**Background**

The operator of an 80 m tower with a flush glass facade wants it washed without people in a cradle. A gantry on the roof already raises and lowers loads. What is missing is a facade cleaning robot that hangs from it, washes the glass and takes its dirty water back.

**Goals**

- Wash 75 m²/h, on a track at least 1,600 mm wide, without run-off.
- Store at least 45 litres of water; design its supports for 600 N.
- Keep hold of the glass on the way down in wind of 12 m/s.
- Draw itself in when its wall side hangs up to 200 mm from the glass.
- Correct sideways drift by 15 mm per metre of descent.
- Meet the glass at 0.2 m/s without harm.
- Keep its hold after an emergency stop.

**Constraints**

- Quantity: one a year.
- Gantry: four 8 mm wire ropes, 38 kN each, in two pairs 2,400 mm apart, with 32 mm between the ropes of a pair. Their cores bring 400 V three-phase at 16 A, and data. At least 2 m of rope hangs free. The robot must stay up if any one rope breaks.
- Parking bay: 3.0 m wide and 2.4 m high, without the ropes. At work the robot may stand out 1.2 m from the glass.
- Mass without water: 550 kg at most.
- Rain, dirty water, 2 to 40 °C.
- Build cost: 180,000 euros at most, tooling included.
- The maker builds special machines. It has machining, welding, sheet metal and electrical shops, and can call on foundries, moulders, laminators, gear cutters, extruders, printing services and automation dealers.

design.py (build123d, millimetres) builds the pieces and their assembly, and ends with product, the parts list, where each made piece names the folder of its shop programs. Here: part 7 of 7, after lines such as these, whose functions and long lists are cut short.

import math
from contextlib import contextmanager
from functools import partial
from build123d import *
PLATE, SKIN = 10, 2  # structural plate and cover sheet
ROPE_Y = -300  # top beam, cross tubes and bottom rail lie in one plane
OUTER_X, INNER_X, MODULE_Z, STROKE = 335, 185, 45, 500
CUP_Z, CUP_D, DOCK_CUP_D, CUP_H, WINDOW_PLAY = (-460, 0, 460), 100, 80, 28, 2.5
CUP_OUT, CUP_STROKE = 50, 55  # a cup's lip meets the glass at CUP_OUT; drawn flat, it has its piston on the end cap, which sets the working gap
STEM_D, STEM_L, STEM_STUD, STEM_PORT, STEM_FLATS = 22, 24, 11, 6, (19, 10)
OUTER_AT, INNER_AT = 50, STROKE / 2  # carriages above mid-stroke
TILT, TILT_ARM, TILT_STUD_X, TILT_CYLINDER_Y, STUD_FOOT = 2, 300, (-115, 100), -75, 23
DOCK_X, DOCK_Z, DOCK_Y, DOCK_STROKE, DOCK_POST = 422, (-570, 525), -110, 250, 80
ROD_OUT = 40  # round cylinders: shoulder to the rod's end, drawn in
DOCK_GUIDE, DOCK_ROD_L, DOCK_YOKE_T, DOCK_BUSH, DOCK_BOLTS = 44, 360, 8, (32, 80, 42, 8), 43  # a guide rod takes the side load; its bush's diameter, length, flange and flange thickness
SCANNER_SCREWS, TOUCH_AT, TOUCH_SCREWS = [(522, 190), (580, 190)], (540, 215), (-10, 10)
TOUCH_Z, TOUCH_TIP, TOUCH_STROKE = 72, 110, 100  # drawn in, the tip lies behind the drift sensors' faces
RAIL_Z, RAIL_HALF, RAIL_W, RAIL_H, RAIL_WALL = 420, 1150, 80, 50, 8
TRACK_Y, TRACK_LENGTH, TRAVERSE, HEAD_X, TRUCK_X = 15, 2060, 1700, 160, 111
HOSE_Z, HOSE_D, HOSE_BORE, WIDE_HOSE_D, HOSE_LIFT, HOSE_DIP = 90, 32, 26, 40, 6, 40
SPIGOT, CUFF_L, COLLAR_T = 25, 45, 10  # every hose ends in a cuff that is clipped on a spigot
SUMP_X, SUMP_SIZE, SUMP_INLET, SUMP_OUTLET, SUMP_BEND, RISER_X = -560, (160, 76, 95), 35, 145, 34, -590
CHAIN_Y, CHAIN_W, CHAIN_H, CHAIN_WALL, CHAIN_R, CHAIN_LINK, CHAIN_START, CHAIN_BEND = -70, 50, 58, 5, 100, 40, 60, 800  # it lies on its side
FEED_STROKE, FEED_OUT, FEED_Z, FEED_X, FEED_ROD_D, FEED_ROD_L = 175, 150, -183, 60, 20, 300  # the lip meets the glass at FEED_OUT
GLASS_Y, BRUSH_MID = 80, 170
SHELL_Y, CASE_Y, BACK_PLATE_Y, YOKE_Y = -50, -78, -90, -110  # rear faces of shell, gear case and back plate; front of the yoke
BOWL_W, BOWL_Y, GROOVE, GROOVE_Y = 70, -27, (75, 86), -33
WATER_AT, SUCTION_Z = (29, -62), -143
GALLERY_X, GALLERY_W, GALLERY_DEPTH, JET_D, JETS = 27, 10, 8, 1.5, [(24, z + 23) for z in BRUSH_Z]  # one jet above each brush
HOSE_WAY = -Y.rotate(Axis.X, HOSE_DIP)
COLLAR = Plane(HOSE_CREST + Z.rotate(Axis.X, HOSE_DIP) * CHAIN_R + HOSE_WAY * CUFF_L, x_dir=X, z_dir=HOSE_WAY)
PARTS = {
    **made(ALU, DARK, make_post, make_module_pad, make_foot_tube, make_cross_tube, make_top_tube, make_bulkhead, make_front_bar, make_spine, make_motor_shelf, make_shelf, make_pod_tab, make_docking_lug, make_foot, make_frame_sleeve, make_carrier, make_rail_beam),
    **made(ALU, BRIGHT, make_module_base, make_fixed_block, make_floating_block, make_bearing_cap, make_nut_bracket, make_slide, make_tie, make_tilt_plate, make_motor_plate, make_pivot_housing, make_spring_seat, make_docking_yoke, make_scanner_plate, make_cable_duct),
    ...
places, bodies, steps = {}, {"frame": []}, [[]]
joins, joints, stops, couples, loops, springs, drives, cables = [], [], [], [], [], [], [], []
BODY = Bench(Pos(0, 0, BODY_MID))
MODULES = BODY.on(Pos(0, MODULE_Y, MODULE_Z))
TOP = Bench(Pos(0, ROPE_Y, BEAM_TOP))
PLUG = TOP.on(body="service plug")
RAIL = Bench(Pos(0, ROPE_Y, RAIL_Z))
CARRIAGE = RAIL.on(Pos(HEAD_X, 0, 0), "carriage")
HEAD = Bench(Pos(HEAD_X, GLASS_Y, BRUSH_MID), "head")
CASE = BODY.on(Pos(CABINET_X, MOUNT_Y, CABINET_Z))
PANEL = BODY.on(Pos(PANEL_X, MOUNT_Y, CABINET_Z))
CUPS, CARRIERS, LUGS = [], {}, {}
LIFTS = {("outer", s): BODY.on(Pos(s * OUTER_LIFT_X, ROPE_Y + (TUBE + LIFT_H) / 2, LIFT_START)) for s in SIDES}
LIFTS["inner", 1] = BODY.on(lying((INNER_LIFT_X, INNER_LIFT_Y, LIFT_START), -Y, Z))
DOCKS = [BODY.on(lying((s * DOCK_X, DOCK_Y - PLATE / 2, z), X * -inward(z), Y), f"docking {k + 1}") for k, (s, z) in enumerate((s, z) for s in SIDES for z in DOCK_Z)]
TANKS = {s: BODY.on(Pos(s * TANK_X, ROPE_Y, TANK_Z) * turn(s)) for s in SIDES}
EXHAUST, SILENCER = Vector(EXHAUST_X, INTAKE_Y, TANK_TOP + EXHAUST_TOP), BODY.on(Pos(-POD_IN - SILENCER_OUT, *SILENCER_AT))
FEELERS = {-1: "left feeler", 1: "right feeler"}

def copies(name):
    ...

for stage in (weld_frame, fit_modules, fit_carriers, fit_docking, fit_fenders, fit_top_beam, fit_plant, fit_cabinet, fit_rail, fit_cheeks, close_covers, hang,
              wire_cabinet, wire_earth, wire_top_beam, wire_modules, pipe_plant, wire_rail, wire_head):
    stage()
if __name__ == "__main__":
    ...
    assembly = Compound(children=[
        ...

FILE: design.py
        *copies("Button screw M6x12"),  # Button screw M6x12
        *copies("Pivot washer"),  # Pivot washer
        *copies("Cap screw M8x16"),  # Cap screw M8x16
        *copies("Bobbin cap"),  # Bobbin cap
        *copies("Bobbin sleeve"),  # Bobbin sleeve
        *copies("Bobbin washer"),  # Bobbin washer
        *copies("Tilt cylinder"),  # Tilt cylinder
        *copies("Tilt piston"),  # Tilt piston
        *copies("Stud circlip"),  # Stud circlip
        *copies("Outer belt"),  # Outer belt
        *copies("Outer belt guard"),  # Outer belt guard
        *copies("Panel standoff"),  # Panel standoff
        *copies("Back panel"),  # Back panel
        *copies("Wrap grommet"),  # Wrap grommet
        *copies("Inner chain"),  # Inner chain
        *copies("Carrier chain end"),  # Carrier chain end
        *copies("Button screw M5x12"),  # Button screw M5x12
        *copies("Carrier"),  # Carrier
        *copies("Carrier grommet"),  # Carrier grommet
        *copies("Tube grommet"),  # Tube grommet
        *copies("Cup valves"),  # Cup valves
        *copies("Button screw M6x16"),  # Button screw M6x16
        *copies("Cup cylinder"),  # Cup cylinder
        *copies("Cup piston"),  # Cup piston
        *copies("Cup stem"),  # Cup stem
        *copies("Push-in fitting"),  # Push-in fitting
        *copies("Cup fitting"),  # Cup fitting
        *copies("Cup"),  # Cup
        *copies("Hatch cover"),  # Hatch cover
        *copies("Button screw M4x6"),  # Button screw M4x6
        *copies("Carrier plug"),  # Carrier plug
        *copies("Chain arm"),  # Chain arm
        *copies("Button screw M4x8"),  # Button screw M4x8
        *copies("Tie shim"),  # Tie shim
        *copies("Tie"),  # Tie
        *copies("Cap screw M6x90"),  # Cap screw M6x90
        *copies("Centre plate"),  # Centre plate
        *copies("Button screw M5x10"),  # Button screw M5x10
        *copies("Outer chain"),  # Outer chain
        *copies("Docking cylinder"),  # Docking cylinder
        *copies("Docking piston"),  # Docking piston
        *copies("Large panel nut"),  # Large panel nut
        *copies("Docking bush"),  # Docking bush
        *copies("Docking rod"),  # Docking rod
        *copies("Docking yoke"),  # Docking yoke
        *copies("Cap screw M8x20"),  # Cap screw M8x20
        *copies("Docking stem"),  # Docking stem
        *copies("Docking cup fitting"),  # Docking cup fitting
        *copies("Docking cup"),  # Docking cup
        *copies("Dowel"),  # Dowel
        *copies("Pivot pin"),  # Pivot pin
        *copies("Cap screw M6x16"),  # Cap screw M6x16
        *copies("Fender arm"),  # Fender arm
        *copies("Arm bush"),  # Arm bush
        *copies("Axle washer"),  # Axle washer
        *copies("Wheel"),  # Wheel
        *copies("Axle screw"),  # Axle screw
        *copies("Spring seat"),  # Spring seat
        *copies("Fender spring"),  # Fender spring
        *copies("Cap screw M8x30"),  # Cap screw M8x30
        *copies("Cover standoff"),  # Cover standoff
        *copies("Gap cover"),  # Gap cover
        *copies("Roof"),  # Roof
        *copies("Nut"),  # Nut
        *copies("Roof grommet"),  # Roof grommet
        *copies("Top beam"),  # Top beam
        *copies("Beam sleeve"),  # Beam sleeve
        *copies("Beam pad"),  # Beam pad
        *copies("Outrigger"),  # Outrigger
        *copies("Saddle"),  # Saddle
        *copies("Reel guard"),  # Reel guard
        *copies("Reel drum"),  # Reel drum
        *copies("Reel bowl"),  # Reel bowl
        *copies("Switch bar"),  # Switch bar
        *copies("Head cheek"),  # Head cheek
        *copies("Head cap"),  # Head cap
        *copies("Sensor mast"),  # Sensor mast
        *copies("Sensor tab"),  # Sensor tab
        *copies("Cable duct"),  # Cable duct
        *copies("Cap screw M5x10"),  # Cap screw M5x10
        *copies("Tube plug"),  # Tube plug
        *copies("Eddy sensor"),  # Eddy sensor
        *copies("Cap screw M5x12"),  # Cap screw M5x12
        *copies("Junction box"),  # Junction box
        *copies("Reel standoff"),  # Reel standoff
        *copies("Reel lid"),  # Reel lid
        *copies("Scanner standoff"),  # Scanner standoff
        *copies("Scanner plate"),  # Scanner plate
        *copies("Touch sensor"),  # Touch sensor
        *copies("Touch feeler"),  # Touch feeler
        *copies("Lead box"),  # Lead box
        *copies("Cap screw M4x10"),  # Cap screw M4x10
        *copies("Overload switch"),  # Overload switch
        *copies("Washer"),  # Washer
        *copies("Cap screw M12x180"),  # Cap screw M12x180
        *copies("Lock nut"),  # Lock nut
        *copies("Anemometer"),  # Anemometer
        *copies("Wind cups"),  # Wind cups
        *copies("Floor"),  # Floor
        *copies("Button screw M5x16"),  # Button screw M5x16
        *copies("Filter bracket"),  # Filter bracket
        *copies("Filter"),  # Filter
        *copies("Compressor"),  # Compressor
        *copies("Pump"),  # Pump
        *copies("Receiver"),  # Receiver
        *copies("Unloader valve"),  # Unloader valve
        *copies("Drain valve"),  # Drain valve
        *copies("Water valve"),  # Water valve
        *copies("Tank floor"),  # Tank floor
        *copies("Outlet elbow"),  # Outlet elbow
        *copies("Outlet nut"),  # Outlet nut
        *copies("Strainer"),  # Strainer
        *copies("Hose fitting"),  # Hose fitting
        *copies("Back nut"),  # Back nut
        *copies("Standpipe"),  # Standpipe
        *copies("Drain pipe"),  # Drain pipe
        *copies("Tank wall"),  # Tank wall
        *copies("Tank baffle"),  # Tank baffle
        *copies("Tank lid"),  # Tank lid
        *copies("Tank bell"),  # Tank bell
        *copies("Suction turbine"),  # Suction turbine
        *copies("Tank hatch"),  # Tank hatch
        *copies("Drain cock"),  # Drain cock
        *copies("Hose cuff"),  # Hose cuff
        *copies("Breather"),  # Breather
        *copies("Silencer"),  # Silencer
        *copies("Air panel"),  # Air panel
        *copies("Valve terminal"),  # Valve terminal
        *copies("Service unit"),  # Service unit
        *copies("Docking ejectors"),  # Docking ejectors
        *copies("Dump valve"),  # Dump valve
        *copies("Cabinet"),  # Cabinet
        *copies("Gland"),  # Gland
        *copies("Chassis"),  # Chassis
        *copies("Servo drive"),  # Servo drive
        *copies("Power supply"),  # Power supply
        *copies("Control supply"),  # Control supply
        *copies("Brush driver"),  # Brush driver
        *copies("DIN rail"),  # DIN rail
        *copies("Controller"),  # Controller
        *copies("Breaker"),  # Breaker
        *copies("Contactor"),  # Contactor
        *copies("Safety relay"),  # Safety relay
        *copies("Terminals"),  # Terminals
        *copies("Slack relay"),  # Slack relay
        *copies("Overload relay"),  # Overload relay
        *copies("Recovery relay"),  # Recovery relay
        *copies("Board standoff"),  # Board standoff
        *copies("Scanner board"),  # Scanner board
        *copies("Cap screw M3x6"),  # Cap screw M3x6
        *copies("Cabinet lid"),  # Cabinet lid
        *copies("Filter fan"),  # Filter fan
        *copies("Exit filter"),  # Exit filter
        *copies("Rail beam"),  # Rail beam
        *copies("Traverse rail"),  # Traverse rail
        *copies("Conduit"),  # Conduit
        *copies("Conduit holder"),  # Conduit holder
        *copies("Sump"),  # Sump
        *copies("Rail box"),  # Rail box
        *copies("Sensor hub"),  # Sensor hub
        *copies("Chain tray"),  # Chain tray
        *copies("Drag chain"),  # Drag chain
        *copies("Chain end"),  # Chain end
        *copies("Button screw M5x8"),  # Button screw M5x8
        *copies("Chain guide"),  # Chain guide
        *copies("Bumper plate"),  # Bumper plate
        *copies("Bumper case"),  # Bumper case
        *copies("Bumper lid"),  # Bumper lid
        *copies("Bumper pad"),  # Bumper pad
        *copies("Button screw M4x10"),  # Button screw M4x10
        *copies("Probe arm"),  # Probe arm
        *copies("Deck"),  # Deck
        *copies("Switch flag"),  # Switch flag
        *copies("Belt clamp"),  # Belt clamp
        *copies("Feed plate"),  # Feed plate
        *copies("Ball bush"),  # Ball bush
        *copies("Feed bracket"),  # Feed bracket
        *copies("Feed cylinder"),  # Feed cylinder
        *copies("Feed piston"),  # Feed piston
        *copies("Small panel nut"),  # Small panel nut
        *copies("Housing side"),  # Housing side
        *copies("Button screw M5x20"),  # Button screw M5x20
        *copies("Housing wrap"),  # Housing wrap
        *copies("Housing face"),  # Housing face
        *copies("Feed rod"),  # Feed rod
        *copies("Yoke"),  # Yoke
        *copies("Cap screw M8x25"),  # Cap screw M8x25
        *copies("Back plate"),  # Back plate
        *copies("Brush motor"),  # Brush motor
        *copies("Brush motor shaft"),  # Brush motor shaft
        *copies("Key"),  # Key
        *copies("Pinion"),  # Pinion
        *copies("Bearing 6900 outer ring"),  # Bearing 6900 outer ring
        *copies("Bearing 6900 inner ring"),  # Bearing 6900 inner ring
        *copies("Brush spindle"),  # Brush spindle
        *copies("Idler gear"),  # Idler gear
        *copies("Gear case"),  # Gear case
        *copies("Head shell"),  # Head shell
        *copies("Lip seal"),  # Lip seal
        *copies("Ball unit"),  # Ball unit
        *copies("Suction lip"),  # Suction lip
        *copies("Lip frame"),  # Lip frame
        *copies("Button screw M3x10"),  # Button screw M3x10
        *copies("Suction tail"),  # Suction tail
        *copies("Brush disc"),  # Brush disc
        *copies("Bristles"),  # Bristles
        *copies("Brush retainer"),  # Brush retainer
        *copies("Button screw M4x12"),  # Button screw M4x12
        *copies("Feeler switch"),  # Feeler switch
        *copies("Side feeler"),  # Side feeler
        *copies("End feeler"),  # End feeler
        *copies("Rubber mount"),  # Rubber mount
        *copies("Drip valve"),  # Drip valve
        *copies("Non-return cuff"),  # Non-return cuff
        *copies("Chain bracket"),  # Chain bracket
        *copies("Hose coupler"),  # Hose coupler
        *copies("Wide cuff"),  # Wide cuff
        *copies("Stop block"),  # Stop block
        *copies("Traverse buffer"),  # Traverse buffer
        *copies("Cap screw M6x65"),  # Cap screw M6x65
        *copies("Traverse switch"),  # Traverse switch
        *copies("Drive plate"),  # Drive plate
        *copies("Idler plate"),  # Idler plate
        *copies("Tongue nut"),  # Tongue nut
        *copies("Button screw M6x25"),  # Button screw M6x25
        *copies("Jack block"),  # Jack block
        *copies("Traverse servo"),  # Traverse servo
        *copies("Traverse shaft"),  # Traverse shaft
        *copies("Traverse pulley"),  # Traverse pulley
        *copies("Motor cover"),  # Motor cover
        *copies("Idler pulley"),  # Idler pulley
        *copies("Axle nut"),  # Axle nut
        *copies("Traverse belt"),  # Traverse belt
        *copies("Jack screw"),  # Jack screw
        *copies("Pulley guard"),  # Pulley guard
        *copies("Scanner shelf"),  # Scanner shelf
        *copies("Laser scanner"),  # Laser scanner
        *copies("Sonar"),  # Sonar
        *copies("White horn"),  # White horn
        *copies("Blue horn"),  # Blue horn
        *copies("Left hood cheek"),  # Left hood cheek
        *copies("Coupling"),  # Coupling
        *copies("Hood cheek"),  # Hood cheek
        *copies("Stop button"),  # Stop button
        *copies("Left pod cover"),  # Left pod cover
        *copies("Pod hook"),  # Pod hook
        *copies("Pod strip"),  # Pod strip
        *copies("Right pod cover"),  # Right pod cover
        *copies("Wide door"),  # Wide door
        *copies("Door rib"),  # Door rib
        *copies("Blister"),  # Blister
        *copies("Grip"),  # Grip
        *copies("Narrow door"),  # Narrow door
        *copies("Thimble"),  # Thimble
        *copies("Rope"),  # Rope
        *copies("Load pin"),  # Load pin
        *copies("Left slack switch"),  # Left slack switch
        *copies("Slack switch"),  # Slack switch
        *copies("Rope disc"),  # Rope disc
        *copies("Service plug"),  # Service plug
    ])

    walking = [f"cup {k + 1}" for k in range(len(CUPS))]
    inner_cups, outer_cups = walking[:6], walking[6:]
    product = {
        "name": "SIRIUSc facade cleaning robot",
        "yearly": 1,
        "stands": False,
        "mounted": [f"Rope-{k + 1}" for k in range(len(places["Rope"]))],  # the ropes go on to the gantry's winch
        "pieces": {name: PARTS[name][1] for name in places},
        "bodies": bodies,
        "joins": joins,
        "joints": joints,
        "stops": stops,
        "loops": loops,
        "couples": couples,
        "springs": springs,
        "drives": drives,
        "tools": [{"on": "Head shell-1", "at": HEAD.spot((0, 0, 0)), "payload_kg": 1}],  # the water in the head and its hose
        "carries": [{"on": ["Tank floor-1", "Tank floor-2"], "newtons": 600}],
        # 400 V 16 A, three-phase, from the gantry through the rope cores, lead boxes and junction boxes to the breaker; the contactor passes 230 V to the
        #   three servo drives (8.4 A peak each), the power supply and, by relays, to compressor (4 A) and turbine (3 A).
        # 24 V 30 A from the power supply, behind the contactor: brush driver (8 A, 16 A peak), two pumps (2.5 A each), water valve and drain valve (0.7 A).
        # 24 V 10 A from the control supply, ahead of it: controller, the four relays, contactor coil, dump valve, air valves, brakes, fan, bus and sensors (8.5 A). Each branch has its fuse.
        # Each servo has one 11 or 10 mm hybrid cable from its drive for motor, encoder and brake. The brush motor's 8 mm cable and the feelers' lead run in the drag chain.
        # The drift sensors reach the scanner board, and the beam's other sensors the controller, through the junction boxes; the rail's sensors through the hub.
        # Each carrier has air, 24 V and bus in one sleeve, in a standing drag chain. The earth core goes to the beam and the terminals, and on to chassis, lid, rail, frame, floor, roof, doors and pod covers.
        # The stop button and the gantry's button lie in one hard-wired two-channel loop, which runs through the rope cores to the winch.
        #   It opens the safety relay, which drops the contactor, the dump valve, the air valves' coils and the safe-torque-off inputs of servo drives and brush driver.
        #   The dead air valves close their centres and hold each cylinder where it stands, the water valve shuts, and the check valves keep the vacuum.
        # The four slack switches open the slack relay, which forbids only lowering; both overload switches open the overload relay, which forbids only hoisting.
        #   Neither drops air or drives: the controller reads both, stops the walk and, in still air only, can let go, and the winch moves the way that clears the trip.
        # While the gantry's recovery key is held, the recovery relay feeds dump valve and air valves past the open safety relay, with all motors dead.
        #   The receiver's air then blows off the cups and draws in cups and head, and the winch takes the robot home on its fender wheels. The key is for still air only.
        "cables": cables,
        "order": steps[0],
        "show": [
            {"move": {"traverse": -TRAVERSE / 2 - HEAD_X, "brushes": 1440}, "seconds": 1.5},
            {"move": {"traverse": TRAVERSE / 2 - HEAD_X, "brushes": 3960, "inner pair": -STROKE, "tilt": TILT}, "seconds": 2.5},
            {"move": {"feed": -FEED_OUT, **{cup: CUP_OUT for cup in inner_cups}}, "seconds": 0.6},
            {"move": {cup: -CUP_OUT for cup in outer_cups}, "seconds": 0.4},
            {"move": {"outer pair": -STROKE / 2 - OUTER_AT, "inner pair": 0, "tilt": 0, "traverse": 0}, "seconds": 1.5},
            {"move": {**{dock.body: GLASS_Y - (DOCK_Y - PLATE / 2 + ROD_OUT + DOCK_YOKE_T + STEM_L + CUP_H) for dock in DOCKS}, **{name: GLASS_Y - (ROPE_Y + TOUCH_AT[1] + TOUCH_TIP) for name in FEELERS.values()}}, "seconds": 0.6},
        ],
        "spec": {"grams": 450000, "flows": [
            {"of": "water", "bar": 0.5, "in": HEAD.spot((WATER_AT[0], CASE_Y + 5, WATER_AT[1])), "out": HEAD.spot((JETS[-1][0], BOWL_Y - 2, JETS[-1][1])), "bore": 1},
            {"of": "water", "bar": 0.2, "in": CARRIAGE.spot(COLLAR.origin + HOSE_WAY * SPIGOT), "out": CARRIAGE.spot(COLLAR.origin - HOSE_WAY * (SPIGOT - 5)), "bore": 18},
            {"of": "water", "bar": 0.2, "in": RAIL.spot((SUMP_X + SUMP_INLET - 5, CHAIN_Y, HOSE_Z)), "out": RAIL.spot((RISER_X, 0, RAIL_H + SUMP_OUTLET - 5)), "bore": 18}]},
    }
